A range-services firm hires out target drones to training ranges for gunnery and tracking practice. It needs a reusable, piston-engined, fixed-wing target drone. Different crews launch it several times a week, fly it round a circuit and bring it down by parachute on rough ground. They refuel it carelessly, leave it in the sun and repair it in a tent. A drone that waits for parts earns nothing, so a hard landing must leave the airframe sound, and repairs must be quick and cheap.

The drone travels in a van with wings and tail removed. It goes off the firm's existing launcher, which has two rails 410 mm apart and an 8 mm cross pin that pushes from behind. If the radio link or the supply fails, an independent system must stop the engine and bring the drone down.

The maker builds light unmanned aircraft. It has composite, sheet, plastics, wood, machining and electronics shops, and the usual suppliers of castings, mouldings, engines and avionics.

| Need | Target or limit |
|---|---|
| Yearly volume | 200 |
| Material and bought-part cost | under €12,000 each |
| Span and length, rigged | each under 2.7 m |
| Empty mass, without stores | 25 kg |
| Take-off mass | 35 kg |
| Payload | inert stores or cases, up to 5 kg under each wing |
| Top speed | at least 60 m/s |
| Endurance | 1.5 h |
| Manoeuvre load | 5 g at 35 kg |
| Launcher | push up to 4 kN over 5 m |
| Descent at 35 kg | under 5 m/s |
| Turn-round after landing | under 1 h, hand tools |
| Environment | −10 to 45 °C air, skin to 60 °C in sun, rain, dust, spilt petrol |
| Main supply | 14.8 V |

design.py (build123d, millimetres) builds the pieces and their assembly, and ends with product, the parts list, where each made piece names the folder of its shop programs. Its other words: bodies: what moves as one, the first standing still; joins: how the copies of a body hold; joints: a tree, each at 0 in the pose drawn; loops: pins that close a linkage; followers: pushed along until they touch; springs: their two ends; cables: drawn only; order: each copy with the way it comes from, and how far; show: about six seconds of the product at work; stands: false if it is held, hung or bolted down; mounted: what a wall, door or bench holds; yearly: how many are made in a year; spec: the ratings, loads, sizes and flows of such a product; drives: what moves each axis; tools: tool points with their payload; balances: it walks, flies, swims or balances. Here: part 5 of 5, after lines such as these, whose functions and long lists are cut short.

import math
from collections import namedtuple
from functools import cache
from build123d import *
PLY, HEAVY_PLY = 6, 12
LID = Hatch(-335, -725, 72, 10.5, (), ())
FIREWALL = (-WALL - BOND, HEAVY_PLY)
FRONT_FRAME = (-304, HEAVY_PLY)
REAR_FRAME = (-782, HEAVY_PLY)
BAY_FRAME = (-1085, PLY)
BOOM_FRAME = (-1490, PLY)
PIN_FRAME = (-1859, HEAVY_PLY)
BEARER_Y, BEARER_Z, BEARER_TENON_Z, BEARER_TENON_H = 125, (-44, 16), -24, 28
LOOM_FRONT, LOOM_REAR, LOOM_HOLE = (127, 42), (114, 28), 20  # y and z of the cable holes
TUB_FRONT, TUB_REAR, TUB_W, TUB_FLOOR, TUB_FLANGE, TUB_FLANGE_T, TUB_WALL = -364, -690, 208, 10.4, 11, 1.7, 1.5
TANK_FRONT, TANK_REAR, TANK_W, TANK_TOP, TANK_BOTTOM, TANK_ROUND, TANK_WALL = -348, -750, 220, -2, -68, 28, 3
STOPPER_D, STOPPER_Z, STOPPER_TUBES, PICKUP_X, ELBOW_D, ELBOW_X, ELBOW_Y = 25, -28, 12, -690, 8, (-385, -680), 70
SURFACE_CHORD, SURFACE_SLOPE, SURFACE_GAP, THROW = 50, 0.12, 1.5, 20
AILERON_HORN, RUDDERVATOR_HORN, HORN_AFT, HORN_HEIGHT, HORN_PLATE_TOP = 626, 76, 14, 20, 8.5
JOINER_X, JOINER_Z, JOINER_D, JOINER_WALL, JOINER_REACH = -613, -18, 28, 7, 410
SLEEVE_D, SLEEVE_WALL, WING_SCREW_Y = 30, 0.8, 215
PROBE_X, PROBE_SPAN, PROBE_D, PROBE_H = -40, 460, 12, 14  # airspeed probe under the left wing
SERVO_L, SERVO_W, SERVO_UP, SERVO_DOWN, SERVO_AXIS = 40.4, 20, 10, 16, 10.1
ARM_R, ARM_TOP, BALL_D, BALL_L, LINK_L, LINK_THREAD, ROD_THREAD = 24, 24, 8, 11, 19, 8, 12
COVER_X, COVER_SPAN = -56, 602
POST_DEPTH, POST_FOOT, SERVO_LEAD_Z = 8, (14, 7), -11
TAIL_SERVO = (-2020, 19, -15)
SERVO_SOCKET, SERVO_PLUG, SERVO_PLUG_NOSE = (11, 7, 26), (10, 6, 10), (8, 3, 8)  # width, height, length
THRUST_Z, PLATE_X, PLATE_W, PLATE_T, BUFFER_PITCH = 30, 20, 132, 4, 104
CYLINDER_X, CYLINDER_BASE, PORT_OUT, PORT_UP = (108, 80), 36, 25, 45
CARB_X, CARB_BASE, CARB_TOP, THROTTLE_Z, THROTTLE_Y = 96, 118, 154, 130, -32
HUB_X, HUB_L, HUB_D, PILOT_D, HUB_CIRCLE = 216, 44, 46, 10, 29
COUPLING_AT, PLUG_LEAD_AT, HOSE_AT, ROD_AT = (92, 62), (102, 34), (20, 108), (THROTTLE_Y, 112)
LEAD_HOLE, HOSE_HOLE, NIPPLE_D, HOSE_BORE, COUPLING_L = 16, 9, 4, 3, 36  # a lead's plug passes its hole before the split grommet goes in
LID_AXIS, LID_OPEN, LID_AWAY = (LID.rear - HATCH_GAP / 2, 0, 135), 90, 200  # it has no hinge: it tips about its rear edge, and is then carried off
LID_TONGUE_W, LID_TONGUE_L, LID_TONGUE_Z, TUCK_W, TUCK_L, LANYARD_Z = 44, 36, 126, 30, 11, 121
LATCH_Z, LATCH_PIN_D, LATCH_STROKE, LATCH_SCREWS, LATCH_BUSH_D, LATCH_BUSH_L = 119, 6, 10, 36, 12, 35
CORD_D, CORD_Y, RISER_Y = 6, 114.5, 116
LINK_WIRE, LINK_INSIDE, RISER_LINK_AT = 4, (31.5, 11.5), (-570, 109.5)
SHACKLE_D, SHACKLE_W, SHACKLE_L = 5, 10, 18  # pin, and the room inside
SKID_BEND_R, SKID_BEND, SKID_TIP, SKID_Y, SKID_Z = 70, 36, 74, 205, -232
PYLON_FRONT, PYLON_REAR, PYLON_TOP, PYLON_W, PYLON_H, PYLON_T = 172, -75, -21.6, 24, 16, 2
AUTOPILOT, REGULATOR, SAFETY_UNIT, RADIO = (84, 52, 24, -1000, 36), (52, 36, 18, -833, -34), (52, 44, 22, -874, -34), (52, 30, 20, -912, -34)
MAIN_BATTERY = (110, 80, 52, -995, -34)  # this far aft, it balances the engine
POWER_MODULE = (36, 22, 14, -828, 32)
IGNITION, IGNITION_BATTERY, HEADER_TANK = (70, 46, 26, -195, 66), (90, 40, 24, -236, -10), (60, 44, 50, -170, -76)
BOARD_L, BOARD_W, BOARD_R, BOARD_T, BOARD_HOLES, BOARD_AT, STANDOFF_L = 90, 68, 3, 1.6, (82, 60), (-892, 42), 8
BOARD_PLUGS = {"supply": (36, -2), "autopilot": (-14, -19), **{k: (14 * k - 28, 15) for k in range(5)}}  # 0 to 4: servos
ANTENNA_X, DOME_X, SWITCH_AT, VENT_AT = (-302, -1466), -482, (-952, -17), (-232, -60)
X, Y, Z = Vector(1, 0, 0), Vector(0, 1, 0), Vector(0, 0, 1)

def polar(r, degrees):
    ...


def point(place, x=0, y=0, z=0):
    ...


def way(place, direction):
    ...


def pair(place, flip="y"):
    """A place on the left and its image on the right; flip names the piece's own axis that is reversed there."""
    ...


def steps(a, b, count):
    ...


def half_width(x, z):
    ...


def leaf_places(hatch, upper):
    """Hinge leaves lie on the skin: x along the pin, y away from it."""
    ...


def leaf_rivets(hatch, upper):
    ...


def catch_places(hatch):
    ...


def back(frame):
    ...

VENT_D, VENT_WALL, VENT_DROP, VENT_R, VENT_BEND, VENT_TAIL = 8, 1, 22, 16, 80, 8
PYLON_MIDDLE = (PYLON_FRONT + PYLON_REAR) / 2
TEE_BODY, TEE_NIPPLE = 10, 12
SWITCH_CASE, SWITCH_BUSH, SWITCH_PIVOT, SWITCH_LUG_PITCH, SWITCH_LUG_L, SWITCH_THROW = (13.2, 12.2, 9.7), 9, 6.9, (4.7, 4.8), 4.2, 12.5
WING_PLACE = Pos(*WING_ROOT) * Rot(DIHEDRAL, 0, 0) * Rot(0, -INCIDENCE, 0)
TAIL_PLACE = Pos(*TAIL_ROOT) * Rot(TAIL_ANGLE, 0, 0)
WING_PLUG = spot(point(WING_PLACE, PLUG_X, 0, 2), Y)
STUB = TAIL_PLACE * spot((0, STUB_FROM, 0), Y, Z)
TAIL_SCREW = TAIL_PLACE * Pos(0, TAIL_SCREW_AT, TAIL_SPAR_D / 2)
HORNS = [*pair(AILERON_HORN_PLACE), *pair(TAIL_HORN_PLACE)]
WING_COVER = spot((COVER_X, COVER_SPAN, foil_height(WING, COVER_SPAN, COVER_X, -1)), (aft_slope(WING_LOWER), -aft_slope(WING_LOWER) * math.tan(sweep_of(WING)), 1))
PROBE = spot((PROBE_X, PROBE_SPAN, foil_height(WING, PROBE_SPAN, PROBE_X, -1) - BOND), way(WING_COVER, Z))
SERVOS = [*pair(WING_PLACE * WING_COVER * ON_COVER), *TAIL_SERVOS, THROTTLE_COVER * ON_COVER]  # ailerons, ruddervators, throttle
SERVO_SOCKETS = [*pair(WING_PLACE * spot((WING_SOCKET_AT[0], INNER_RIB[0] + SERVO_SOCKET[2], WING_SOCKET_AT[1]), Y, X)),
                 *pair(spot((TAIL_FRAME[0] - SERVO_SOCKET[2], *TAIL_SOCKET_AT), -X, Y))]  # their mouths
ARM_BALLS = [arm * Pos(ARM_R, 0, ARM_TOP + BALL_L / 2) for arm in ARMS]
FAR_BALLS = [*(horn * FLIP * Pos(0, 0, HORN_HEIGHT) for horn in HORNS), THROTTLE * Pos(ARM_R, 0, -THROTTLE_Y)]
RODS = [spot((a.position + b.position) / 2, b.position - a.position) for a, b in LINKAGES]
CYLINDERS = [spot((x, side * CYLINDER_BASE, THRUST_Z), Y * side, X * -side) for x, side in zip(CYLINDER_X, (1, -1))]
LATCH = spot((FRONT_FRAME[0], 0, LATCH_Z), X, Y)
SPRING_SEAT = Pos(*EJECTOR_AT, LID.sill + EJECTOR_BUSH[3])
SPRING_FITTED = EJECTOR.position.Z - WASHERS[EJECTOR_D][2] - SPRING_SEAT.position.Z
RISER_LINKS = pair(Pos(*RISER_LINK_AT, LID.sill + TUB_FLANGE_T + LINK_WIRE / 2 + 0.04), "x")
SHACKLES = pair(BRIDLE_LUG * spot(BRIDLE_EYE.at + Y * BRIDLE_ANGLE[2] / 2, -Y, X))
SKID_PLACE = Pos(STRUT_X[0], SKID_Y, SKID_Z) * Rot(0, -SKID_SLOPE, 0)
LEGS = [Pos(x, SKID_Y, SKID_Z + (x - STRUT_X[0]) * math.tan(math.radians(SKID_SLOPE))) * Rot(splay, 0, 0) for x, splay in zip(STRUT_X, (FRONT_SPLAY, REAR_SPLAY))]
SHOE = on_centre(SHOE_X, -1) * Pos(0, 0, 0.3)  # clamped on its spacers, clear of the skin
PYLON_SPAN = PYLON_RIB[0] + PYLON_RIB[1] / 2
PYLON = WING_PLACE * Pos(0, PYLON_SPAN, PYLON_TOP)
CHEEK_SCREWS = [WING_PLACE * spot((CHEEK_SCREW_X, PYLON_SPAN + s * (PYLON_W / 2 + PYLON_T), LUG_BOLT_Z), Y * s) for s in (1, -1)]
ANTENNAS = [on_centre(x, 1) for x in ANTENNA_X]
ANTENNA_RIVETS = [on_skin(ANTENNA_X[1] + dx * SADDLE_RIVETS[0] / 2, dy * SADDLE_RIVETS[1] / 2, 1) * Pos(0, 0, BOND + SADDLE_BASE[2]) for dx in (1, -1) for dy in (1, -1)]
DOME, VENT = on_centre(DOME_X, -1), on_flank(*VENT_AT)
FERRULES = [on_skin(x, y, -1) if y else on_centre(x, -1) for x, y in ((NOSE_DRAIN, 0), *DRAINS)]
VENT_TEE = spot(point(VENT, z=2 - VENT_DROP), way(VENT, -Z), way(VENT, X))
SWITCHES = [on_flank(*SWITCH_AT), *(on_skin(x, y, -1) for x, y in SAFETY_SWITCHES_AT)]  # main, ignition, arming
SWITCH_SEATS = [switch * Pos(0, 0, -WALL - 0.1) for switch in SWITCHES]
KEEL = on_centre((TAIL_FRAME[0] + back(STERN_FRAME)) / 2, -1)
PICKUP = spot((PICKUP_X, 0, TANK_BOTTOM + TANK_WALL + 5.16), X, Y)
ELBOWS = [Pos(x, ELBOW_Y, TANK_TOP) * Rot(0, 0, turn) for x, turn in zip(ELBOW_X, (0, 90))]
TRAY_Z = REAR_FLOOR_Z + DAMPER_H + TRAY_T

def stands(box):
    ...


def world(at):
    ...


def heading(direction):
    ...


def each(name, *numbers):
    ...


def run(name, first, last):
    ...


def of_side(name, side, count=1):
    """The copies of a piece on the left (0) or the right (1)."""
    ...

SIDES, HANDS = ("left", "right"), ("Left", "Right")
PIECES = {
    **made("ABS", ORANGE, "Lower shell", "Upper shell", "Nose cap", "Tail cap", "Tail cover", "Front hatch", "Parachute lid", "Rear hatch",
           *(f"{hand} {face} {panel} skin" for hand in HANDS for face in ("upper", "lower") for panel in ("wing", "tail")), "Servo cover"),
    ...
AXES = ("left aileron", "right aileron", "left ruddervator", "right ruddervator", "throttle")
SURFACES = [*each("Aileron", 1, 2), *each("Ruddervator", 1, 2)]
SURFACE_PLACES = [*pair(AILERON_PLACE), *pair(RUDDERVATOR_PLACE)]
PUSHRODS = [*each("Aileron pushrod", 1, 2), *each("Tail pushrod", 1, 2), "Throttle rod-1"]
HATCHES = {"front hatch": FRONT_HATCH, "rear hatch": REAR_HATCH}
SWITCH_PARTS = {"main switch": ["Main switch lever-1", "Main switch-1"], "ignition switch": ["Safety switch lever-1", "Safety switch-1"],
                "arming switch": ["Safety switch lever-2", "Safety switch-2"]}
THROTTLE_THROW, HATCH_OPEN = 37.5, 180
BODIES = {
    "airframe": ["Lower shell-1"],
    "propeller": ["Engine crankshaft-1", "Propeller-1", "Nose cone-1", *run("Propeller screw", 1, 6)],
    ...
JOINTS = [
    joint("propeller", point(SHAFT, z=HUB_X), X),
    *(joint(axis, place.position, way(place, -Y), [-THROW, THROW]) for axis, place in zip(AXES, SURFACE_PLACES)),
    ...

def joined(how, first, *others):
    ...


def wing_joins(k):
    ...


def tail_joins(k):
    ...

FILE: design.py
def skid_joins(k):
    joins = joined("glue", f"Skid-{k + 1}", *of_side("Skid plug", k, 2))
    for n, strut in enumerate((f"Front strut-{k + 1}", f"Rear strut-{k + 1}"), 2 * k + 1):
        joins += [[strut, f"Strut collar-{n}", "glue"], [strut, f"Strut bush-{n}", "press"], [f"Shear pin-{n}", f"Strut foot-{n}", "press"],
                  [f"Wing bearer-{k + 1}", f"Lower strut eye-{n}", "glue"]]
    return [*joins, *joined("weld", f"Exhaust flange-{k + 1}", f"Exhaust stub-{k + 1}")]


RING_FRAMES = [f"{name} frame-1" for name in ("Front", "Rear", "Bay", "Boom", "Pin", "Tail")]
CRADLES, SILLS = ["Tank cradle-1", "Wing frame-1"], ["Front sill-1", "Lid sill-1", "Rear sill-1"]
LINERS = [f"{bay} bay liner-1" for bay in ("Front", "Stopper", "Tank", "Sump")]
# ABS is solvent-cemented to ABS, and bonded to wood, carbon and metal with elastic polyurethane; all else with epoxy.
# The airframe is bonded bare, its wood and belly sealed with epoxy, and then painted as a whole in fuel-proof two-pack polyurethane;
# the coats are listed with each piece
JOINS = [
    *joined("glue", "Lower shell-1", "Upper shell-1", *RING_FRAMES, *CRADLES, *each("Longeron", 1, 2), "Launch keel-1", "Fuel vent-1", "Belly antenna-1"),
    *joined("glue", "Upper shell-1", *RING_FRAMES, *SILLS, *each("Longeron", 1, 2), "Spine antenna-1"),
    *(join for end in ("Front", "Rear") for n in range(4) for join in joined("glue", f"{end} batten-{n + 1}", f"Longeron-{n // 2 + 1}", ("Upper shell-1", "Lower shell-1")[n % 2])),
    *joined("glue", "Launch keel-1", "Push plate-1", "Bay frame-1", "Boom frame-1"), *joined("glue", "Left lower wing skin-1", "Airspeed probe-1"),
    *joined("glue", "Nose cap-1", "Firewall-1", "Nose frame-1", "Lower shell-1", "Upper shell-1", *each("Longeron", 1, 2)),
    *joined("glue", "Tail cap-1", "Stern frame-1", "Upper shell-1"),
    *(join for longeron in each("Longeron", 1, 2) for join in joined("glue", longeron, "Nose frame-1", *RING_FRAMES, *CRADLES)),
    *joined("glue", "Firewall-1", SILLS[0], "Front floor-1", *each("Longeron", 1, 2), *run("Tee nut", 1, 4)), *joined("press", "Nose cap-1", "Grommet-1", *run("Split grommet", 1, 3)),
    *joined("glue", "Front frame-1", *SILLS[:2], "Front floor-1", "Front yoke-1"), *joined("glue", "Nose frame-1", SILLS[0], "Front floor-1"),
    *joined("glue", "Rear frame-1", *SILLS[1:], "Rear floor-1", "Rear yoke-1", "Push plate-1"), *joined("glue", "Bay frame-1", SILLS[2], "Rear floor-1"),
    *joined("glue", "Tail frame-1", *each("Tail servo plate", 1, 2), "Keel bar-1", "V block-1"), *joined("glue", "Stern frame-1", *each("Tail servo plate", 1, 2), "Keel bar-1"),
    *(join for bearer in each("Wing bearer", 1, 2) for join in joined("glue", bearer, *CRADLES, "Centre sleeve-1")),
    *(join for pad, holder in zip((*each("Tank pad", 1, 2), "Saddle pad-1"), (*CRADLES, "Centre sleeve-1")) for join in joined("glue", pad, holder)),
    *joined("glue", "Fuel vent-1", "Vent tee-1"), *joined("glue", "Lower shell-1", *LINERS, *run("Drain ferrule", 2, 7)), *joined("glue", "Nose cap-1", "Drain ferrule-1"),
    *joined("glue", "Launch keel-1", "Shoe bar-1", *each("Shoe spacer", 1, 2)), *joined("glue", "Saddle antenna base-1", "Saddle antenna-1"),
    *joined("glue", "Tail frame-1", *each("Servo socket", 3, 4)), *joined("glue", "Front frame-1", "Latch ball bush-1"), *joined("glue", "Roller axle-1", "Lid tab-1"),
    *(join for n in (1, 2) for join in (*joined("glue", f"Fairlead-{n}", "Lid sill-1", f"Fairlead block-{n}"), ["Lid sill-1", f"Fairlead block-{n}", "glue"],
                                        [f"Riser link-{n}", "Parachute tub-1", "rests"])),
    *joined("press", "Fuel tank-1", "Tank stopper-1", *each("Tank vent elbow", 1, 2)),  # the stopper goes in loose and is swollen by its screw
    *joined("rests", "Fuel pickup-1", "Fuel tank-1"), *joined("rests", "Parachute pack-1", "Parachute tub-1"),  # each is also tied, by hose and by bridle
    *joined("glue", "Parachute lid-1", "Lid tongue-1", "Lid tab-1"), *joined("press", "Lid sill-1", "Ejector bush-1"),
    *(join for k, surface in enumerate(SURFACES) for join in joined("glue", f"Horn sleeve-{k + 1}", surface, f"Horn post-{k + 1}", f"Horn plate-{k + 1}")),
    *(join for k, surface in enumerate(SURFACES) for join in joined("glue", surface, f"Horn post-{k + 1}", f"Horn plate-{k + 1}")),
    *joined("glue", "Front hatch-1", *each("Hatch catch bush", 1, 2)), *joined("glue", "Rear hatch-1", *each("Hatch catch bush", 3, 4)),
    *(join for k in (0, 1) for join in (*wing_joins(k), *tail_joins(k), *skid_joins(k))),
]


def put(names, direction=None, travel=60, **more):
    names = [names] if isinstance(names, str) else names
    return {"put": names, **({"from": heading(direction), "travel": travel} if direction else {}), **more}


def group(name, parts, direction, travel, **more):
    """Built aside, then put in."""
    return [{"group": name, "steps": parts}, put(f"@{name}", direction, travel, **more)]


def one_by_one(names, places, travel=30, sense=1):
    """Each along the z of its place."""
    return [put(name, way(place, Z * sense), travel) for name, place in zip(names, places)]


def servo_steps(k):
    """The servo, screwed to what holds it."""
    out = way(SERVOS[k], Z)
    return [put([f"Servo case-{k + 1}", f"Servo output-{k + 1}"], out, 40), put(of_side("Servo screw", k, 4), out, 20)]


def arm_steps(k):
    return [put(f"Servo arm-{k + 1}", way(SERVOS[k], Z), 20), put(f"Servo arm screw-{k + 1}", way(SERVOS[k], Z), 20)]


def covered_servo(k):
    """The arm goes on before the servo is screwed to its cover."""
    servo, screws = servo_steps(k)
    return [{"group": f"{AXES[k]} servo", "steps": [put(servo["put"]), *arm_steps(k)]}, put(f"@{AXES[k]} servo"),
            put(f"Servo cover-{min(k, 2) + 1}", way(SERVOS[k], X).cross(way(SERVOS[k], Z)) * (-1 if k == 1 else 1) * -1, 50), screws]


def rod_steps(k):
    """The rod, its far end, then its end at the servo."""
    along = way(RODS[k], Z)
    return [put(PUSHRODS[k]), *(put(names, along * sense, 15) for n, sense in ((2 * k + 2, 1), (2 * k + 1, -1))
                                for names in (f"Link jam nut-{n}", [f"Ball link-{n}", f"Link ball-{n}"]))]


def linkage_steps(k):
    down = way(HORNS[k], -Z)
    return [*group(f"{AXES[k]} rod", rod_steps(k), down, 30), put(f"Horn nut-{k + 1}", down, 15), put(f"Link screw-{k + 1}", way(ARM_BALLS[k], Z), 20)]


def surface_steps(k):
    aft, up = way(SURFACE_PLACES[k], -X), way(HORNS[k], Z)
    return [*(put([fork, tongue], aft, 30) for fork, tongue in zip(of_side("Hinge point fork", k, 3), of_side("Hinge point tongue", k, 3))),
            put(SURFACES[k], aft, 70), put(f"Horn sleeve-{k + 1}", up, 25), put(f"Horn plate-{k + 1}", up, 15), put(f"Horn post-{k + 1}", -up, 15), put(f"Horn screw-{k + 1}", up, 45)]


def wing_steps(k):
    """Sleeve, dowel and plug are bonded in a jig, so that wings interchange."""
    place, n = pair(WING_PLACE)[k], k + 1
    up, out, span = way(place, Z), Y * (1, -1)[k], way(place, Y * (1, -1)[k])
    tube = [put(f"Finned tube-{n}"), put(of_side("Tube lug", k, 2), up, 40), put(of_side("Tube fin", k, 4), way(place, X), 160),
            put(f"Tube nose-{n}", way(place, X), 30), put(f"Tube tail-{n}", way(place, -X), 30),
            put(of_side("Tube screw with thread lock", k, 4)[:2], span, 12), put(of_side("Tube screw with thread lock", k, 4)[2:], -span, 12)]
    return [
        put(f"{HANDS[k]} lower wing skin-1"), put(f"{HANDS[k]} lower wing bed-1", in_place="poured"), put([f"Front lower cap-{n}", f"Rear lower cap-{n}"], up, 50),
        put([f"Front spar-{n}", f"Rear spar-{n}", f"Middle spar-{n}", f"Aft spar-{n}", f"Servo doubler-{n}", f"Aileron spar-{n}", *of_side("Pylon insert", k, 2)], up, 50),
        put([f"{rib} rib-{n}" for rib in ("Pylon", "Inner", "Middle", "Outer")], up, 60), put(f"Root rib-{n}", -span, 20),
        put([f"Root doubler-{n}", f"Pylon doubler-{n}"], up, 60), put([f"Front upper cap-{n}", f"Rear upper cap-{n}"], up, 30),
        put([f"Wing sleeve-{n}", f"Wing dowel-{n}", f"Wing plug bush-{n}"], -out, 270), put(f"Wing plug-{n}", -out, 30), put(f"Servo socket-{n}", span, 10),
        *([put("Airspeed probe-1", way(WING_PLACE * PROBE, -Z), 25)] if k == 0 else []),
        put(f"{HANDS[k]} wing bead-1", in_place="poured"), put(f"{HANDS[k]} upper wing bed-1", in_place="poured"), put(f"{HANDS[k]} upper wing skin-1", up, 50),
        put(f"Wing tip-{n}", span, 20), put(f"Tip stud-{n}", span, 15), *surface_steps(k),
        put(f"Servo plug-{n}", path=[list(span * 10), list(span * 25 - way(place, X) * 20), list(-up * 40)]),  # on its servo's lead, through the cover's window
        *group(f"{AXES[k]} servo unit", covered_servo(k), way(pair(WING_PLACE * WING_COVER)[k], -Z), 40),
        put(of_side("Cover screw", k, 4), way(pair(WING_PLACE * WING_COVER)[k], -Z), 15), *linkage_steps(k),
        put(f"Pylon-{n}", -up, 20), put(of_side("Pylon screw", k, 2), -up, 30), put([*of_side("Pylon cheek", k, 2), *of_side("Cheek nut", k, 2)], -up, 40),
        *one_by_one(of_side("Cheek screw", k, 2), [pair(screw)[k] for screw in CHEEK_SCREWS], 15), *group(f"{SIDES[k]} tube", tube, -up, 60),
        put(of_side("Lug bolt", k, 2), span, 35), put(of_side("Lug nut", k, 2), -span, 15)]


def tail_steps(k):
    place, n = pair(TAIL_PLACE)[k], k + 1
    up, span = way(place, Z), way(place, Y * (1, -1)[k])
    return [put(f"{HANDS[k]} lower tail skin-1"), put(f"Tail bed-{2 * n}", in_place="poured"), put(f"Tail hinge spar-{n}", up, 30),
            put([f"Tail root rib-{n}", f"Tail middle rib-{n}"], up, 30),
            put([f"Tail spar-{n}", f"Tail pin-{n}"], -span, 280), put(f"Tail bead-{n}", in_place="poured"), put(f"Tail bed-{2 * n - 1}", in_place="poured"),
            put(f"{HANDS[k]} upper tail skin-1", up, 30),
            put(f"Tail tip-{n}", span, 20), *surface_steps(k + 2)]


def eye_steps(k):
    """The four eyes of one side, each screwed through its backing plate, frame and yoke."""
    order = []
    for i, out in enumerate((X, -X)):
        order += [put([f"{level} strut eye-{2 * k + i + 1}" for level in ("Lower", "Upper")], Y * (1, -1)[k], 90),
                  put(each("Backing plate", 5 * k + 2 * i + 1, 5 * k + 2 * i + 2), out, 10), put(of_side("Strut eye screw", 2 * k + i, 3), out, 32)]
    return order


def strut_steps(k):
    """A leg goes up through the belly into its eyes, and one bolt holds it, which is reached through a hatch.
    After a landing it is drawn out again, for a new cartridge and shear pin."""
    order = []
    for i, (name, draw) in enumerate((("Front", 95), ("Rear", -70))):
        n, up = 2 * k + i + 1, way(pair(LEGS[i])[k], Z)
        leg = [put(f"{name} strut-{k + 1}"), put(f"Strut bush-{n}", -up, 12), put(f"Strut collar-{n}", -up, 12), put(f"Strut foot-{n}", up, 340), put(f"Shear pin-{n}", X, 25),
               put(f"Guide ring-{n}", up, 170), put(f"Crush cartridge-{n}", up, 160), put(f"{name} strut plug-{k + 1}", up, 60)]
        order += [*group(f"{SIDES[k]} {name.lower()} leg", leg, -up, 150), put(f"Strut bolt-{n}", path=[[draw, 0, 0], [0, -55 * (1, -1)[k], 0], [0, 0, 120]])]
    return order


def skid_steps(k):
    """The skid's bolts are pivots, and only snug."""
    out, (nose, tail) = Y * (1, -1)[k], of_side("Skid plug", k, 2)
    runner = [put(f"Skid-{k + 1}"), put(nose, way(SKID_PLACE * Rot(0, -SKID_BEND, 0), X), 20), put(tail, way(SKID_PLACE, -X), 20)]
    return [*group(f"{SIDES[k]} skid", runner, -Z, 20), put(of_side("Skid bolt", k, 2), out, 30), put(of_side("Skid nut", k, 2), -out, 15)]


def longeron_steps(k):
    parts = [put(f"Longeron-{k + 1}"), *(put([f"Front batten-{n}", f"Rear batten-{n}"], Z * up, 15) for n, up in zip((2 * k + 1, 2 * k + 2), (1, -1)))]
    return group(f"{SIDES[k]} longeron", parts, Y * (1, -1)[k], 160)


def hatch_steps(k, name, hatch):
    parts = [put(f"{name.capitalize()}-1")]
    for n, catch in enumerate(catch_places(hatch), 2 * k + 1):
        parts += [put([f"Hatch catch bush-{n}", f"Hatch catch stud-{n}"], way(catch, Z), 25), put(f"Hatch catch cam-{n}", way(catch, -Z), 10), put(f"Cam screw-{n}", way(catch, -Z), 10)]
    slide = way(catch, -Y) - way(catch, Z) * 0.15
    front, rear = (Vector(x, half_width(x, hatch.sill), hatch.sill) for x in hatch.catches)
    return [*group(name, parts, (0, slide.Y, slide.Z), 130, turn={"at": world(front), "axis": heading(rear - front), "angle": 1}),
            *(put([fixed, moving], way(leaf, Z), 15) for fixed, moving, leaf in
              zip(of_side("Hatch hinge fixed leaf", k, 2), of_side("Hatch hinge moving leaf", k, 2), leaf_places(hatch, True))),
            *one_by_one(of_side("Hatch hinge rivet", k, 4), leaf_rivets(hatch, False), 10), *one_by_one(of_side("Hatch hinge rivet", k + 2, 4), leaf_rivets(hatch, True), 10)]


REAR_BAY = [put("Rear floor-1"), put(run("Tray damper", 1, 4), Z, 20), put(run("Damper nut with thread lock", 1, 4), -Z, 12), put("Equipment tray-1", Z, 20),
            put(run("Damper nut with thread lock", 5, 8), Z, 12)]
TAIL_UNIT = [put("Tail frame-1"), put("V block-1", X, 20), put(each("V block washer", 1, 2), -X, 10), put(each("V block screw", 1, 2), -X, 25), put(each("Servo socket", 3, 4), -X, 10),
             put(each("Tail servo plate", 1, 2), -X, 20), put("Stern frame-1", -X, 20), put("Keel bar-1", -Z, 20)]
# The tank is built in; its stopper and pickup are changed through the front hatch, its elbows and hoses with the tub out
TANK = [put("Fuel tank-1"), put("Fuel pickup-1", path=[[250, 0, 0], [0, 0, STOPPER_Z - PICKUP.position.Z], [140, 0, 0]]), put("Tank stopper-1", X, 30),
        put("Tank pad-1", X, 110), put("Tank cradle-1", X, 110), put(each("Wing bearer", 1, 2), -X, 90), put("Tank pad-2", -X, 140), put("Wing frame-1", -X, 140),
        put([*each("Tank vent elbow", 1, 2), "Saddle pad-1"], Z, 45)]
SKELETON = [
    put("Front frame-1"), put([*each("Bridle lug", 1, 2), "Latch ball bush-1"], -X, 30), put(each("Backing plate", 5, 10), X, 10), put(run("Bridle lug bolt", 1, 4), X, 32),
    put(run("Bridle lug nut", 1, 4), -X, 15), put(["Front yoke-1", "Lid sill-1"], -X, 20), put("Rear frame-1", -X, 20), put("Rear yoke-1", X, 10), put("Push plate-1", -X, 10), *eye_steps(0),
    put(each("Fairlead", 1, 2), Z, 20), put(each("Fairlead block", 1, 2), -Z, 10),
    put("Ejector bush-1", Z, 15), put("Lid spring-1", Z, 20), put("Ejector washer-1", Z, 20), put("Ejector plunger-1", Z, 110), put("Ejector nut-1", -Z, 15),
    put(["Front floor-1", "Front sill-1"], X, 20), put("Nose frame-1", X, 80), *group("rear bay", REAR_BAY, -X, 30), put("Rear sill-1", -X, 20), put("Bay frame-1", -X, 20),
    *longeron_steps(0), *group("tank", TANK, -Y, 320), *eye_steps(1),
    put(["Boom frame-1", "Pin frame-1"], -Y, 160), *group("tail unit", TAIL_UNIT, -Y, 120), *longeron_steps(1)]
# Into the closed fuselage, through its hatches and the tail cover
EQUIPMENT = [put(["Ignition module-1", "Ignition battery-1", "Header tank-1"], Z, 200), put(run("Floor screw", 1, 6), Z, 200),
             {"group": "throttle servo unit", "steps": covered_servo(4)}, put("@throttle servo unit", path=[[0, 0, 3], [-20, 0, 0], [0, 0, 70]]),
             put(run("Throttle mount screw", 1, 4), Z, 70),
             put([*run("Board standoff", 1, 4), "Autopilot-1", "Servo regulator-1", "Safety unit-1", "Radio modem-1", "Main battery-1", "Power module-1"], Z, 170),
             put("Servo board-1", Z, 170), put([*run("Board screw", 1, 4), *run("Equipment screw", 1, 12)], Z, 170),
             *servo_steps(2), *servo_steps(3), *(put(f"Servo plug-{n}", path=[[-10, 0, 0], [0, 5 * side, -1], [0, 0, -30]]) for n, side in ((3, 1), (4, -1))),
             put("Tail cover-1", -Z, 70), put(each("Tail cover screw", 1, 2), way(KEEL, Z), 15)]
NOSE = [put("Nose cap-1"), put("Drain ferrule-1", way(FERRULES[0], Z), 10), put("Firewall-1", -X, 70), put(run("Tee nut", 1, 4), -X, 20), put(run("Engine buffer", 1, 4), X, 25),
        put([*each("Fuel coupling", 1, 2), "Grommet-1", *run("Split grommet", 1, 3)], X, 45), put(each("Coupling nut", 1, 2), -X, 60)]
POWER_PLANT = [put(["Engine crankcase-1", *each("Engine cylinder", 1, 2), *each("Spark plug cap", 1, 2), "Carburettor-1", "Throttle lever-1", "Intake elbow-1", "Engine crankshaft-1"]),
               put(run("Engine spacer", 1, 4), -X, 20), put("Engine plate-1", -X, 20), put(run("Engine washer", 1, 4), -X, 10), put(run("Engine bolt", 1, 4), -X, 50)]
ORDER = [
    put("Lower shell-1"), put(LINERS, in_place="poured"), *one_by_one(run("Drain ferrule", 2, 7), FERRULES[1:], 10),

    put("Launch keel-1", Z, 90), put("Shoe bar-1", way(SHOE, -Z), 25), put(each("Shoe spacer", 1, 2), way(SHOE, Z), 10), put("Launch shoe-1", -Z, 30),
    put(each("Shoe bolt", 1, 2), way(SHOE, Z), 40), put("Belly antenna-1", way(DOME, Z), 20), put("Fuel vent-1", way(VENT, Z), 30),
    *(step for n, (parts, switch) in enumerate(zip(SWITCH_PARTS.values(), SWITCHES), 1) for step in (put(parts[::-1], way(switch, -Z), 30), put(f"Switch nut-{n}", way(switch, Z), 20))),
    *group("skeleton", SKELETON, Z, 120), put("Vent tee-1", way(VENT, -Z), 15),
    put("Centre sleeve-1", Y, 320),  # filleted to the bearers while the fuselage is open
    put("Upper shell-1", Z, 160), put("Spine antenna-1", way(ANTENNAS[0], Z), 15), put(["Saddle antenna base-1", "Saddle antenna-1"], way(ANTENNAS[1], Z), 15),
    *one_by_one(run("Antenna rivet", 1, 4), ANTENNA_RIVETS, 10), put("Tail cap-1", -X, 30), *group("nose", NOSE, X, 50), *EQUIPMENT,
    put("Left root fairing-1", Y, 40), put("Right root fairing-1", -Y, 40), put("Wing socket-1", Y, 30), put("Wing socket-2", -Y, 30),
    *one_by_one(each("Tail stub", 1, 2), pair(STUB), 50),
    *(step for k in (0, 1) for step in (*group(f"{SIDES[k]} tail", tail_steps(k), way(pair(STUB)[k], Z), 130), put(f"Tail screw-{k + 1}", way(pair(TAIL_SCREW)[k], Z), 20),
                                        *arm_steps(k + 2), *linkage_steps(k + 2))),
    *group("power plant", POWER_PLANT, X, 40), put(run("Engine plate washer", 1, 4), X, 10), put(run("Engine plate screw", 1, 4), X, 15),
    *group("throttle rod", rod_steps(4)[:-1], way(RODS[4], Z), 250), put(["Ball link-9", "Link ball-9"], path=[list(way(RODS[4], Z) * -14), [0, 0, 60]]),
    put("Link screw-5", path=[[0, -16, 0], [0, 0, 60]]), put("Link screw-6", -Y, 16),
    put(each("Exhaust gasket", 1, 2), Z, 40), *(step for n in (1, 2) for step in group(f"exhaust {n}", [put(f"Exhaust flange-{n}"), put(f"Exhaust stub-{n}", Z, 20)], Z, 40)),
    put(run("Exhaust washer", 1, 4), Z, 25), put(run("Exhaust screw", 1, 4), Z, 25),
    put("Wing joiner-1", Y, 580), *(step for k in (0, 1) for step in (*group(f"{SIDES[k]} wing", wing_steps(k), Y * (1, -1)[k], 270), put(f"Wing screw with thread lock-{k + 1}", -Z, 45))),
    put("Parachute tub-1", Z, 140), put(run("Tub screw", 1, 4), Z, 80), put("Parachute pack-1", Z, 140), put(each("Riser link", 1, 2), Z, 80),
    put(each("Shackle", 1, 2), Z, 60), *(put(f"Shackle pin-{n}", path=[list(way(shackle, Z) * 22), [0, 0, 60]]) for n, shackle in enumerate(SHACKLES, 1)),
    *group("lid", [put("Parachute lid-1"), put(["Lid tab-1", "Lid tongue-1"], -Z, 50), put(["Latch roller-1", "Roller inner ring-1"], -Z, 15), put("Roller axle-1", Y, 20)],
           Z, 40, turn={"at": world(LID_AXIS), "axis": heading(-Y), "angle": LID_OPEN}),
    put(["Latch actuator case-1", "Latch actuator pin-1"], path=[[90, 0, 0], [0, 0, 50]]), put(each("Latch screw", 1, 2), path=[[70, 0, 0], [0, 0, 50]]),  # through the front hatch
    *strut_steps(0), *strut_steps(1), *skid_steps(0), *skid_steps(1),
    *(step for k, (name, hatch) in enumerate(HATCHES.items()) for step in hatch_steps(k, name, hatch)),
    put("Propeller-1", X, 60), put("Nose cone-1", X, 20), put(run("Propeller screw", 1, 6), X, 90),
]


def cable(d, finish, start, *rest):
    """From a terminal and the way out of it, through points."""
    points = [Vector(p) for p in (start[0], *rest[:-1], rest[-1][0])]
    ways = [Vector(start[1]), *((b - a).normalized() + (c - b).normalized() for a, b, c in zip(points, points[1:], points[2:])), -Vector(rest[-1][1])]
    return {"d": d, "finish": finish, "through": [["airframe", world(p), heading(w)] for p, w in zip(points, ways)]}


def socket(box, k, pin=0):
    """The k-th of the three plugs on an equipment box, from -1 to 1; a single core goes to its first (-1) or last (1) pin."""
    return point(stands(box), k * box[0] / 3.5, 5 * pin, box[2] + 4), Z


def header(name, dy=0):
    return Vector(*BOARD_AT, TRAY_Z + STANDOFF_L + BOARD_T) + Vector(*BOARD_PLUGS[name]) + Y * dy, Z


def end_of(place, z, sense=1, x=0):
    return point(place, x, 0, z), way(place, Z * sense)


def loom(side, dy, dz):
    """Aft along one wall, through the holes in both main frames, and outboard of struts and strop."""
    return [(x, side * (y + dy), z + dz) for x, (y, z) in ((FRONT_FRAME[0] + 14, LOOM_FRONT), (back(FRONT_FRAME) - 32, LOOM_FRONT), (JOINER_X, (129, 36)),
                                                           (REAR_FRAME[0] + 32, LOOM_REAR), (back(REAR_FRAME) - 14, LOOM_REAR))]


def boom(y, z):
    return [(BAY_FRAME[0] + 20, y + 24, 24 + z), (back(BAY_FRAME) - 30, y + 16, 20 + z), (BOOM_FRAME[0], y, z)]


def wing_cables(k):
    side, place, plug = (1, -1)[k], pair(WING_PLACE)[k], pair(WING_PLUG)[k]
    inside = lambda x, s, z: point(place, x, side * s, z)
    start, _ = header(4 - k)
    return [cable(4, SERVO_LEAD, header(4 - k), start + Vector(8, 0, 30) if k == 0 else start + Vector(6, -20, 40), (-835, side * 92, 24), *loom(side, -4, -5)[:2:-1],
                  (-722, side * 114, 12), *past_bearer(side, -3), end_of(plug, -25, -1)),
            cable(4, SERVO_LEAD, end_of(plug, 16), inside(-48, 120, 2), inside(-47, PYLON_SPAN, 2), inside(-28, PROBE_SPAN - 20, 3), end_of(SERVO_SOCKETS[k], -SERVO_SOCKET[2], -1)),
            cable(4, SERVO_LEAD, end_of(SERVO_SOCKETS[k], SERVO_PLUG[2]), inside(-22, COVER_SPAN - 22, 1), servo_lead(k))]


def past_bearer(side, dx):
    """Down between tank and bearer, and out through the bearer's window."""
    return [(WING_PLUG.position.X + dx - 3, side * 114.5, BEARER_TENON_Z + 12), (WING_PLUG.position.X + dx, side * (BEARER_Y - PLY / 2), BEARER_TENON_Z)]


def servo_lead(k):
    return point(SERVOS[k], SERVO_L / 2 - SERVO_AXIS, 0, SERVO_LEAD_Z), way(SERVOS[k], X)


def probe_cables():
    inside = lambda x, s, z: point(WING_PLACE, x, s, z)
    return [cable(3, "grey plastic", end_of(WING_PLACE * PROBE, PROBE_H), inside(PROBE_X - 4, PROBE_SPAN - 14, 10), inside(-53, PYLON_SPAN + 40, 2), inside(-53, PYLON_SPAN - 20, 2),
                  inside(-54, 120, 2), end_of(WING_PLUG, 16)),
            cable(3, "grey plastic", end_of(WING_PLUG, -25, -1), *past_bearer(1, 2)[::-1], (-718, 116, 18), *loom(1, 6, 2)[3:], (-900, 86, 40), (-985, 50, 28), socket(AUTOPILOT, 0))]


def tail_cables(k):
    side, (start, _), mouth = (1, -1)[k], header(k), SERVO_SOCKETS[k + 2]
    return [cable(4, SERVO_LEAD, header(k), start + Vector(-14, -4, 32), (-990, 40 + 10 * side, 26), *boom(8 * side, 0), (PIN_FRAME[0], 5 * side, -26), end_of(mouth, -SERVO_SOCKET[2], -1)),
            cable(4, SERVO_LEAD, end_of(mouth, SERVO_PLUG[2]), (TAIL_SERVO[0] + 32, 7 * side, -24), servo_lead(k + 2))]


def plug_lead(k):
    side, (y, z) = (1, -1)[k], PLUG_LEAD_AT
    return cable(5, "black rubber", socket(IGNITION, 1), (-158, 62 + 6 * side, 16), (-108, 32 + 50 * side, 26), (-62, side * 86, 30),
                 *((x, side * y, z) for x in (-26, -12, 4, 14)), (CYLINDER_X[k] - 50, side * 128, 24), (point(CYLINDERS[k], z=101) - X * 22, -X))


def tank_tube(side, inside=False):
    """The feed (-1) or the filler (1) tube of the stopper."""
    return Vector(TANK_FRONT + (-18 if inside else 10), side * STOPPER_TUBES / 2, STOPPER_Z), X * (-1 if inside else 1)


def coupling(side):
    return Vector(FIREWALL[0] - COUPLING_L, side * COUPLING_AT[0], COUPLING_AT[1]), -X


def switch_wire(n, lug, pole, box, k):
    """From the n-th switch; those in the belly lead up past the edges of floor and tray."""
    start, out = point(SWITCH_SEATS[n], lug * SWITCH_LUG_PITCH[0], pole * SWITCH_LUG_PITCH[1] / 2, -SWITCH_CASE[2] - SWITCH_LUG_L), way(SWITCH_SEATS[n], -Z)
    end = socket(box, k, 2 * lug - 1)
    rise = [(start.X, y, z) for y, z in ((62, -56), (84, -56), (96, -42), (92, 14), (50, 42))] if n else [start + out * 14 + Z * 4, start + Vector(10, -30, 42)]
    return cable(1.6, RED, (start, out), *rise, end[0] + Vector(-14, 14, 30 + 2 * lug), end)


def riser(side):
    """From the pack to a quick link. From that a strop passes the fairlead, and is girth-hitched round the centre sleeve, between tank and bearer."""
    hitch = [polar((SLEEVE_D + CORD_D) / 2 + 0.5, -a) + Vector(JOINER_X, JOINER_Z) for a in steps(0, 180, 5)]
    (x, y), z, end = RISER_LINK_AT, RISER_LINKS[0].position.Z + (LINK_WIRE + CORD_D) / 2, (LINK_INSIDE[0] + LINK_WIRE) / 2
    return [cable(CORD_D, CORD, (Vector(x + end + 30, side * 97, z), Y * side - X), (Vector(x + end, side * y, z), X)),
            cable(CORD_D, CORD, (Vector(x - end, side * y, z), -X), (JOINER_X + 8, side * (CORD_Y - 1), z - 1), (JOINER_X + 1, side * CORD_Y, LID.sill), (JOINER_X, side * CORD_Y, LID.sill - 3 * PLY),
                  (JOINER_X + 7, side * RISER_Y, 26), *((p.X, side * RISER_Y, p.Y) for p in hitch), (Vector(JOINER_X + 1, side * RISER_Y, 30), -X - Z * 3))]


def lanyard():
    """1500 long, from the lid to the pilot chute, which the lid pulls out as it is carried off; drawn without its slack"""
    ends = (("airframe", Vector(TUB_REAR + 50, 0, 124), Z * 0.6 - X), ("airframe", Vector(TUB_REAR + 26, 0, 129), -X),
            ("parachute lid", Vector(LID.rear + LID_TONGUE_L, 0, LANYARD_Z), -X))
    return {"d": 3, "finish": CORD, "through": [[body, world(p), heading(w)] for body, p, w in ends]}


SERVO_LEAD, RED, BLACK, HOSE, CORD = "#6a3a1a plastic", "red plastic", "black plastic", "#d8b820 plastic", "#d8d2c0 fabric"
# Rails: source, volts, amps, and what they feed
#   main      Main battery, 14.8 V, 12 A peak: red and black cores to the fused Servo regulator and to the fused Power module; each pole of the Main switch enables one
#   servo     Servo regulator, 7.4 V, 20.4 A peak of its 25: twin lead to the Servo board; from there a 5 A fuse and a three-core lead to each of the five servos
#             (4 A stalled, position sensor inside; the wing leads by Wing socket and Wing plug). Each flight servo's own lead, 150 long,
#             plugs into a Servo socket beside it, and is drawn without its slack
#   avionics  Power module: 5 V, 0.5 A to the Autopilot, and from it to the Airspeed probe by the left wing's plug; 7.4 V, 0.54 A to the Radio modem;
#             the pack's voltage to Autopilot and Safety unit
#   back-up   regulator behind a 1 A fuse on the Servo board, 5 V, 0.4 A: the Autopilot's second input, by the lead that brings back its five servo signals
#   ignition  Ignition battery, 7.4 V, 1 A: by the ignition switch and a relay of the Safety unit, in series, to the Ignition module,
#             which has two plug leads and the Hall sensor's lead
#   release   the Safety unit's own cell, 7.4 V, 0.5 A: by the arming switch and its reversing relay to the latch actuator
# Stop: on command, lost link or a pack under 13.2 V the armed Safety unit opens the ignition relay, has the Autopilot shut the throttle, and frees the lid.
# The three switches have locking levers. The packs are unplugged and charged where they sit, under the hatches.
# Aerials: spine antenna to the Autopilot, saddle antenna to the Safety unit, belly antenna to the Radio modem.
# Leads are laced to glued tie bases and hoses wired to their nipples; neither ties nor wires are drawn
CABLES = [
    cable(3, RED, socket(MAIN_BATTERY, 1), (-945, -44, 54), (-870, -52, 44), (-842, -50, 22), socket(REGULATOR, -1, 1)),
    cable(3, BLACK, socket(MAIN_BATTERY, 0), (-975, -40, 58), (-870, -47, 48), (-834, -46, 26), socket(REGULATOR, -1, -1)),
    *(cable(2, colour, socket(MAIN_BATTERY, k), (-950, -24 + 3 * k, 50), (-850, 8 + 3 * k, 38), (-826 - 10 * k, 19, 14), socket(POWER_MODULE, -1, 2 * k - 1)) for k, colour in ((1, RED), (0, BLACK))),
    *(switch_wire(n, lug, *pole) for lug in (0, 1) for n, *pole in ((0, 1, REGULATOR, 0), (0, -1, POWER_MODULE, 0), (1, 1, SAFETY_UNIT, -1), (2, 1, SAFETY_UNIT, 0))),
    *(cable(3, "grey plastic", socket(POWER_MODULE, 1), (-840, 38, 24), socket(box, 1)[0] + Vector(18, 6, 26), socket(box, 1)) for box in (AUTOPILOT, RADIO, SAFETY_UNIT)),
    cable(4, RED, socket(REGULATOR, 1), (-837, -6, 20), (-852, 22, 18), header("supply")),
    cable(4, "grey plastic", header("autopilot"), (-922, 20, 18), (-960, 32, 26), socket(AUTOPILOT, 1)),
    cable(3, "grey plastic", socket(AUTOPILOT, 0), (-985, 30, 28), (-935, 14, 32), (-915, -22, 22), socket(RADIO, 0)),
    cable(3, "grey plastic", socket(AUTOPILOT, 0), (-985, 34, 30), (-930, 18, 38), (-884, -10, 26), socket(SAFETY_UNIT, 1)),
    *wing_cables(0), *wing_cables(1), *probe_cables(), *tail_cables(0), *tail_cables(1),
    cable(4, SERVO_LEAD, servo_lead(4), (-178, 22, 92), (-200, 62, 66), (-250, 98, 50), *loom(1, -4, 4), (-850, 84, 32), (-884, 60, 18), header(2)),
    cable(3, RED, socket(IGNITION_BATTERY, -1), (-238, -48, 14), (-258, -102, 42), *loom(-1, 5, 0), (-838, -90, 32), (-868, -58, 24), socket(SAFETY_UNIT, -1)),
    cable(3, RED, socket(SAFETY_UNIT, -1), (-868, -60, 28), (-838, -90, 38), *loom(-1, 2, 5)[::-1], (-262, -96, 52), (-246, 0, 34), (-222, 54, 16), socket(IGNITION, -1)),
    cable(2.5, BLACK, end_of(LATCH, 32), (-252, -12, 112), (-232, -50, 76), (-250, -94, 54), *loom(-1, -4, 4), (-838, -80, 36), (-868, -44, 26), socket(SAFETY_UNIT, 0)),
    plug_lead(0), plug_lead(1),
    cable(3, BLACK, socket(IGNITION, 0), (-180, 56, 18), (-104, 8, 26), *((x, 0, THRUST_Z) for x in (-40, -18, 4, 14)), (36, 0, 14), (52, 0, -14), (100, 14, -28), (160, 32, -8), (176, 36, 40),
          (Vector(HUB_X - 38, 6, THRUST_Z + 28), Y)),
    cable(2, BLACK, end_of(ANTENNAS[0], -5, -1, 6), (-288, 8, 131), (-262, 36, 110), (-236, 66, 76), (-256, 100, 50), *loom(1, 2, -5), (-900, 84, 36), (-1010, 42, 26), socket(AUTOPILOT, -1)),
    cable(2, BLACK, end_of(ANTENNAS[1], -5, -1, 6), (-1430, 0, 50), *boom(-12, 4)[1::-1], (-1000, 14, 42), (-892, -24, 30), socket(SAFETY_UNIT, 0)),
    cable(2, BLACK, end_of(DOME, -5, -1), (DOME_X, -10, -72.5), (DOME_X, -70, -73), (-490, -106, -62), (-520, -116, -28), (-570, -116, 22), *loom(-1, 2, -5)[3:],
          (-855, -86, 26), (-904, -58, 22), socket(RADIO, -1)),
    # petrol: pickup to stopper to bubble trap to carburettor; then filler and bleed
    cable(5, HOSE, end_of(PICKUP, 10), (-600, -2, -58), (-470, -5, -52), tank_tube(-1, inside=True)),
    cable(5, HOSE, tank_tube(-1), (-302, -8, -23), (-272, -26, 4), (-230, -60, 36), (-200, -73, 38), socket(HEADER_TANK, -1)),
    cable(5, HOSE, socket(HEADER_TANK, 1), (-158, -64, 40), (-170, 0, 50), (-156, 48, 66), (-130, 50, 94), (-90, 34, 104), (-50, *HOSE_AT), *((x, *HOSE_AT) for x in (-18, 3, 10)),
          (34, 30, 134), (60, 30, 176), (88, 23, 184),
          (Vector(CARB_X + 6, 19.5, CARB_TOP + 4), Z)),
    cable(5, HOSE, coupling(-1), (-72, -82, 48), (-130, -36, 36), (-230, 0, 18), (-275, 6, -6), (-305, 6, -24), tank_tube(1)),
    cable(5, HOSE, coupling(1), (-72, 82, 48), (-112, 20, 56), (-158, -58, 46), socket(HEADER_TANK, 0)),
    # the two vent hoses rise above the tank, and meet at the tee in the vent pipe
    cable(5, HOSE, end_of(VENT_TEE, TEE_BODY + TEE_NIPPLE), (-238, 94, 8), (-262, 70, 26), (-304, 60, 27), (-326, 62, 25), (-348, 69, 8), (point(ELBOWS[0], 16, 0, 5), X)),
    cable(5, HOSE, (point(VENT_TEE, -VENT_D / 2 - TEE_NIPPLE, 0, TEE_BODY / 2), way(VENT_TEE, -X)), (-274, 100, -14), (-282, 74, 14), (-304, 68, 25), (-326, 72, 25), (-354, 98, 22),
          (-400, 109, 22), (-560, 109, 22), (-650, 109, 22), (-674, 106, 10), (point(ELBOWS[1], 16, 0, 5), Y)),
    # the parachute's bridle, rigged 3 degrees nose down so that the skids hang level, and the lid's lanyard
    *riser(1), *riser(-1), lanyard(),
    *(cable(CORD_D, CORD, (point(shackle, SHACKLE_L + SHACKLE_D), -X), (point(shackle, SHACKLE_L + SHACKLE_D + 12), X)) for shackle in SHACKLES),
]

SERVO_TORQUE, SERVO_SPEED = 3.2, 400
product = {
    "name": "Piston target drone",
    "yearly": 200,
    "pieces": PIECES,
    "bodies": BODIES,
    "joins": JOINS,
    "joints": JOINTS,
    "loops": [{"between": [f"{axis} rod", axis], "type": "ball", "at": world(ball.position)} for axis, ball in zip(AXES, FAR_BALLS)],
    "springs": [{"copy": "Lid spring-1", "from": ["airframe", world(SPRING_SEAT.position)], "to": ["lid ejector", world(point(SPRING_SEAT, z=SPRING_FITTED))]}],
    "followers": [{"joint": "lid ejector", "between": ["Ejector plunger-1", "Lid tab-1"], "toward": 1}],
    "drives": [
        {"joint": "propeller", "by": ["Engine crankcase-1", "Engine crankshaft-1"], "rated": 12.9, "peak": 14, "speed": 48000},
        *({"joint": axis, "by": [f"Servo case-{k + 1}", f"Servo output-{k + 1}"], "rated": round(0.4 * SERVO_TORQUE * lever / ARM_R, 1),
           "peak": round(SERVO_TORQUE * lever / ARM_R, 1), "speed": SERVO_SPEED} for k, (axis, lever) in enumerate(zip(AXES, [HORN_HEIGHT] * 4 + [ARM_R]))),
        {"joint": "lid latch", "by": ["Latch actuator case-1", "Latch actuator pin-1"], "rated": 30, "peak": 50, "speed": 25}],
    "tools": [{"on": f"Pylon-{k + 1}", "at": world(point(pylon, PYLON_MIDDLE, 0, -PYLON_H)), "payload_kg": 5} for k, pylon in enumerate(pair(PYLON))],
    "cables": CABLES,
    "order": ORDER,
    "balances": True,
    "stands": False,
    "mounted": ["Launch shoe-1", "Skid-1", "Skid-2"],
    "show": [
        {"move": {"propeller": 720, "throttle": 30, "left aileron": THROW, "right aileron": -THROW}, "seconds": 1.2, "steady": True},
        {"move": {"propeller": 1800, "left aileron": -THROW, "right aileron": THROW, "left ruddervator": THROW, "right ruddervator": THROW}, "seconds": 1.3, "steady": True},
        {"move": {"propeller": 2880, "left aileron": 0, "right aileron": 0, "left ruddervator": -THROW, "right ruddervator": -THROW}, "seconds": 1.3, "steady": True},
        {"move": {"propeller": 3240, "throttle": -THROTTLE_THROW, "left ruddervator": 0, "right ruddervator": 0}, "seconds": 1},
        {"move": {"lid latch": LATCH_STROKE}, "seconds": 0.4},
        {"move": {"parachute lid.turn": LID_OPEN}, "seconds": 0.7},
        {"move": {"parachute lid.slide": LID_AWAY}, "seconds": 0.4}],
    "spec": {"size": [2400, 2435, None], "volts": 14.8,
             "grams": 25000,  # empty; the two tubes and their pylons add 1200
             "run_hours": 1.5},  # the tank lasts that long at about 45 m/s, and less than half as long at 60
}
